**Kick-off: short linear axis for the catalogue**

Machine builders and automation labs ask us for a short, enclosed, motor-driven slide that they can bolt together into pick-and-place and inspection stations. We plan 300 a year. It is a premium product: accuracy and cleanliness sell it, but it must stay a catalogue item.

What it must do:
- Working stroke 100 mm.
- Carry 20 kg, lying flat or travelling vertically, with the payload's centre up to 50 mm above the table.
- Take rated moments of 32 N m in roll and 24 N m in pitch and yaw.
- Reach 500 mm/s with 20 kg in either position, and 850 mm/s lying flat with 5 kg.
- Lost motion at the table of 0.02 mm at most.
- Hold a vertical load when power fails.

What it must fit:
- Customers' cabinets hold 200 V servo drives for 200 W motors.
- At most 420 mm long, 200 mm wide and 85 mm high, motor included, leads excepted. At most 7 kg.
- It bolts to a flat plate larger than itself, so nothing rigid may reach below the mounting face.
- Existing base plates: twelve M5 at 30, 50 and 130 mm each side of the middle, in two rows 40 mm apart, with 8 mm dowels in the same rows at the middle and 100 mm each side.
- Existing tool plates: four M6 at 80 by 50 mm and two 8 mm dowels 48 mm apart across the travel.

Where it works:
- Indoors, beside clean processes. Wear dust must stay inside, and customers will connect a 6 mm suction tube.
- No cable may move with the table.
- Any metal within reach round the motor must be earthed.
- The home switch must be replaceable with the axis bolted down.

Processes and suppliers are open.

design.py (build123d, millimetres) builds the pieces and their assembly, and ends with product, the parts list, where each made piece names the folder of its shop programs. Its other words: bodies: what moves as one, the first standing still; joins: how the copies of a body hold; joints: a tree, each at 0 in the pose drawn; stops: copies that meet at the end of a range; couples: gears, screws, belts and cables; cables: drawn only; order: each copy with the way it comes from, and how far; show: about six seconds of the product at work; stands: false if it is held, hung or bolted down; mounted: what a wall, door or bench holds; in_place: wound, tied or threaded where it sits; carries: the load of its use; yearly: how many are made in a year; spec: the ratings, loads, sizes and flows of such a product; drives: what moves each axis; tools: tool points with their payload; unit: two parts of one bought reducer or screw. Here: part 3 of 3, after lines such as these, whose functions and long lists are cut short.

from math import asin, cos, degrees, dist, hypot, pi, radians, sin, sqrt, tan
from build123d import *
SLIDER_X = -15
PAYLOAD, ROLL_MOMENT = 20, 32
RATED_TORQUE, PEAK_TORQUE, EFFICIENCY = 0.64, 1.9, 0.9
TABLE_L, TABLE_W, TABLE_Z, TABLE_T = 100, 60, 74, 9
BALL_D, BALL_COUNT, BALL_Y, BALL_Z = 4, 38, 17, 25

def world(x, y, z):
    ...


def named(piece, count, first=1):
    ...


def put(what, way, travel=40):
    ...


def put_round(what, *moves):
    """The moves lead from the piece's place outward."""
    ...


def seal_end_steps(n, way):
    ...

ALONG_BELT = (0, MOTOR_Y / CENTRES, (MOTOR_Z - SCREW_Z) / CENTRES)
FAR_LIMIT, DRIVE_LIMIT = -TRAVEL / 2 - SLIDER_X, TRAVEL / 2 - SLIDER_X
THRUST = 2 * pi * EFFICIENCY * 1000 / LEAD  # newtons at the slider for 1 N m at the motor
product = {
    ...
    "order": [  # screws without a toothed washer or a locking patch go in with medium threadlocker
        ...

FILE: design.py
        put(named("Jack screw", 2), "+Y"),
        put("Motor plate-1", "-X"),
        put(named("Motor plate screw", 4), "-X"),
        {"group": "motor", "steps": [
            {"put": ["Motor stator-1", "Motor brake-1", "Motor encoder-1", "Motor rotor-1"]},
            put("Motor key-1", ALONG_BELT), put("Motor pulley-1", "+X"), put("Set screw-1", ALONG_BELT), put("Cable clip-1", "+Y"),
            put("Earth lug-1", "+Y"), put("Earth lock washer-1", "+Y"), put("Earth screw-1", "+Y"),
        ]},
        {"put": ["Timing belt-1"], "in_place": "threaded"},  # slack, through the window and over the screw's pulley
        put("@motor", "-X", 50),
        put(named("Motor screw", 4), "-X", 140),  # tightened when the jack screws have brought each strand to 70 N
        put_round(["Home sensor-1"], (0, 7, 0), (0, 0, 40)),
        put("Sensor screw-1", "+Z"),
        put("Tie mount-1", "+X"),
        put("Tie screw-1", "+X"),
        *seal_end_steps(1, "+X"),
        *seal_end_steps(2, "-X"),
        {"put": ["Seal belt-1"], "in_place": "threaded"},
        put(named("Belt clamp", 2), "+Z"),
        put(named("Clamp screw", 2), "+Z"),
        put("End cap-1", "+X"),
        put(named("End cap screw", 4), "+X"),
        put("End cap-2", "-X"),
        put(named("End cap screw", 4, 5), "-X"),
        put("@back plate", "-Z", 60),
        put(named("Back plate screw", 2), "+Y", 120),
        put("@cover", "+Z", 80),
        put(named("Cover screw", 3), "+Y"),
        put("Far end plate-1", "-X"),
        put(named("Far plate screw", 4), "-X"),
        put("Drive end plate-1", "+X"),
        put(named("Drive plate screw", 4), "+X"),
        put("Grommet-1", "+X"),
        put(["Suction fitting-1", "Fitting collar-1"], "+Y"),
        put(["Power plug-1", "Encoder plug-1", "Sensor plug-1"], "-X"),
    ],
    "show": [
        {"move": {"slide": DRIVE_LIMIT - 5}, "seconds": 1.4},
        {"move": {"slide": FAR_LIMIT + 5}, "seconds": 1.8},
        {"move": {"slide": -SLIDER_X}, "seconds": 1},
        {"move": {"slide": 25 - SLIDER_X}, "seconds": 0.8},
        {"move": {"slide": 0}, "seconds": 1},
    ],
    "carries": [{"on": ["Slider-1"], "newtons": 10 * PAYLOAD}],
    "stands": False,
    "mounted": ["Body-1"],
    "spec": {
        "grams": 6200,
        "volts": 200,
        "watts": 200,
        "loads": [
            {"on": "Slider-1", "newtons": round(PEAK_TORQUE * THRUST), "way": [1, 0, 0]},
            {"on": "Slider-1", "newtons": round(1000 * ROLL_MOMENT / (TABLE_Z - BALL_Z)), "way": [0, 0, -1], "at": world(SLIDER_X, 0, TABLE_Z)},
        ],
    },
}
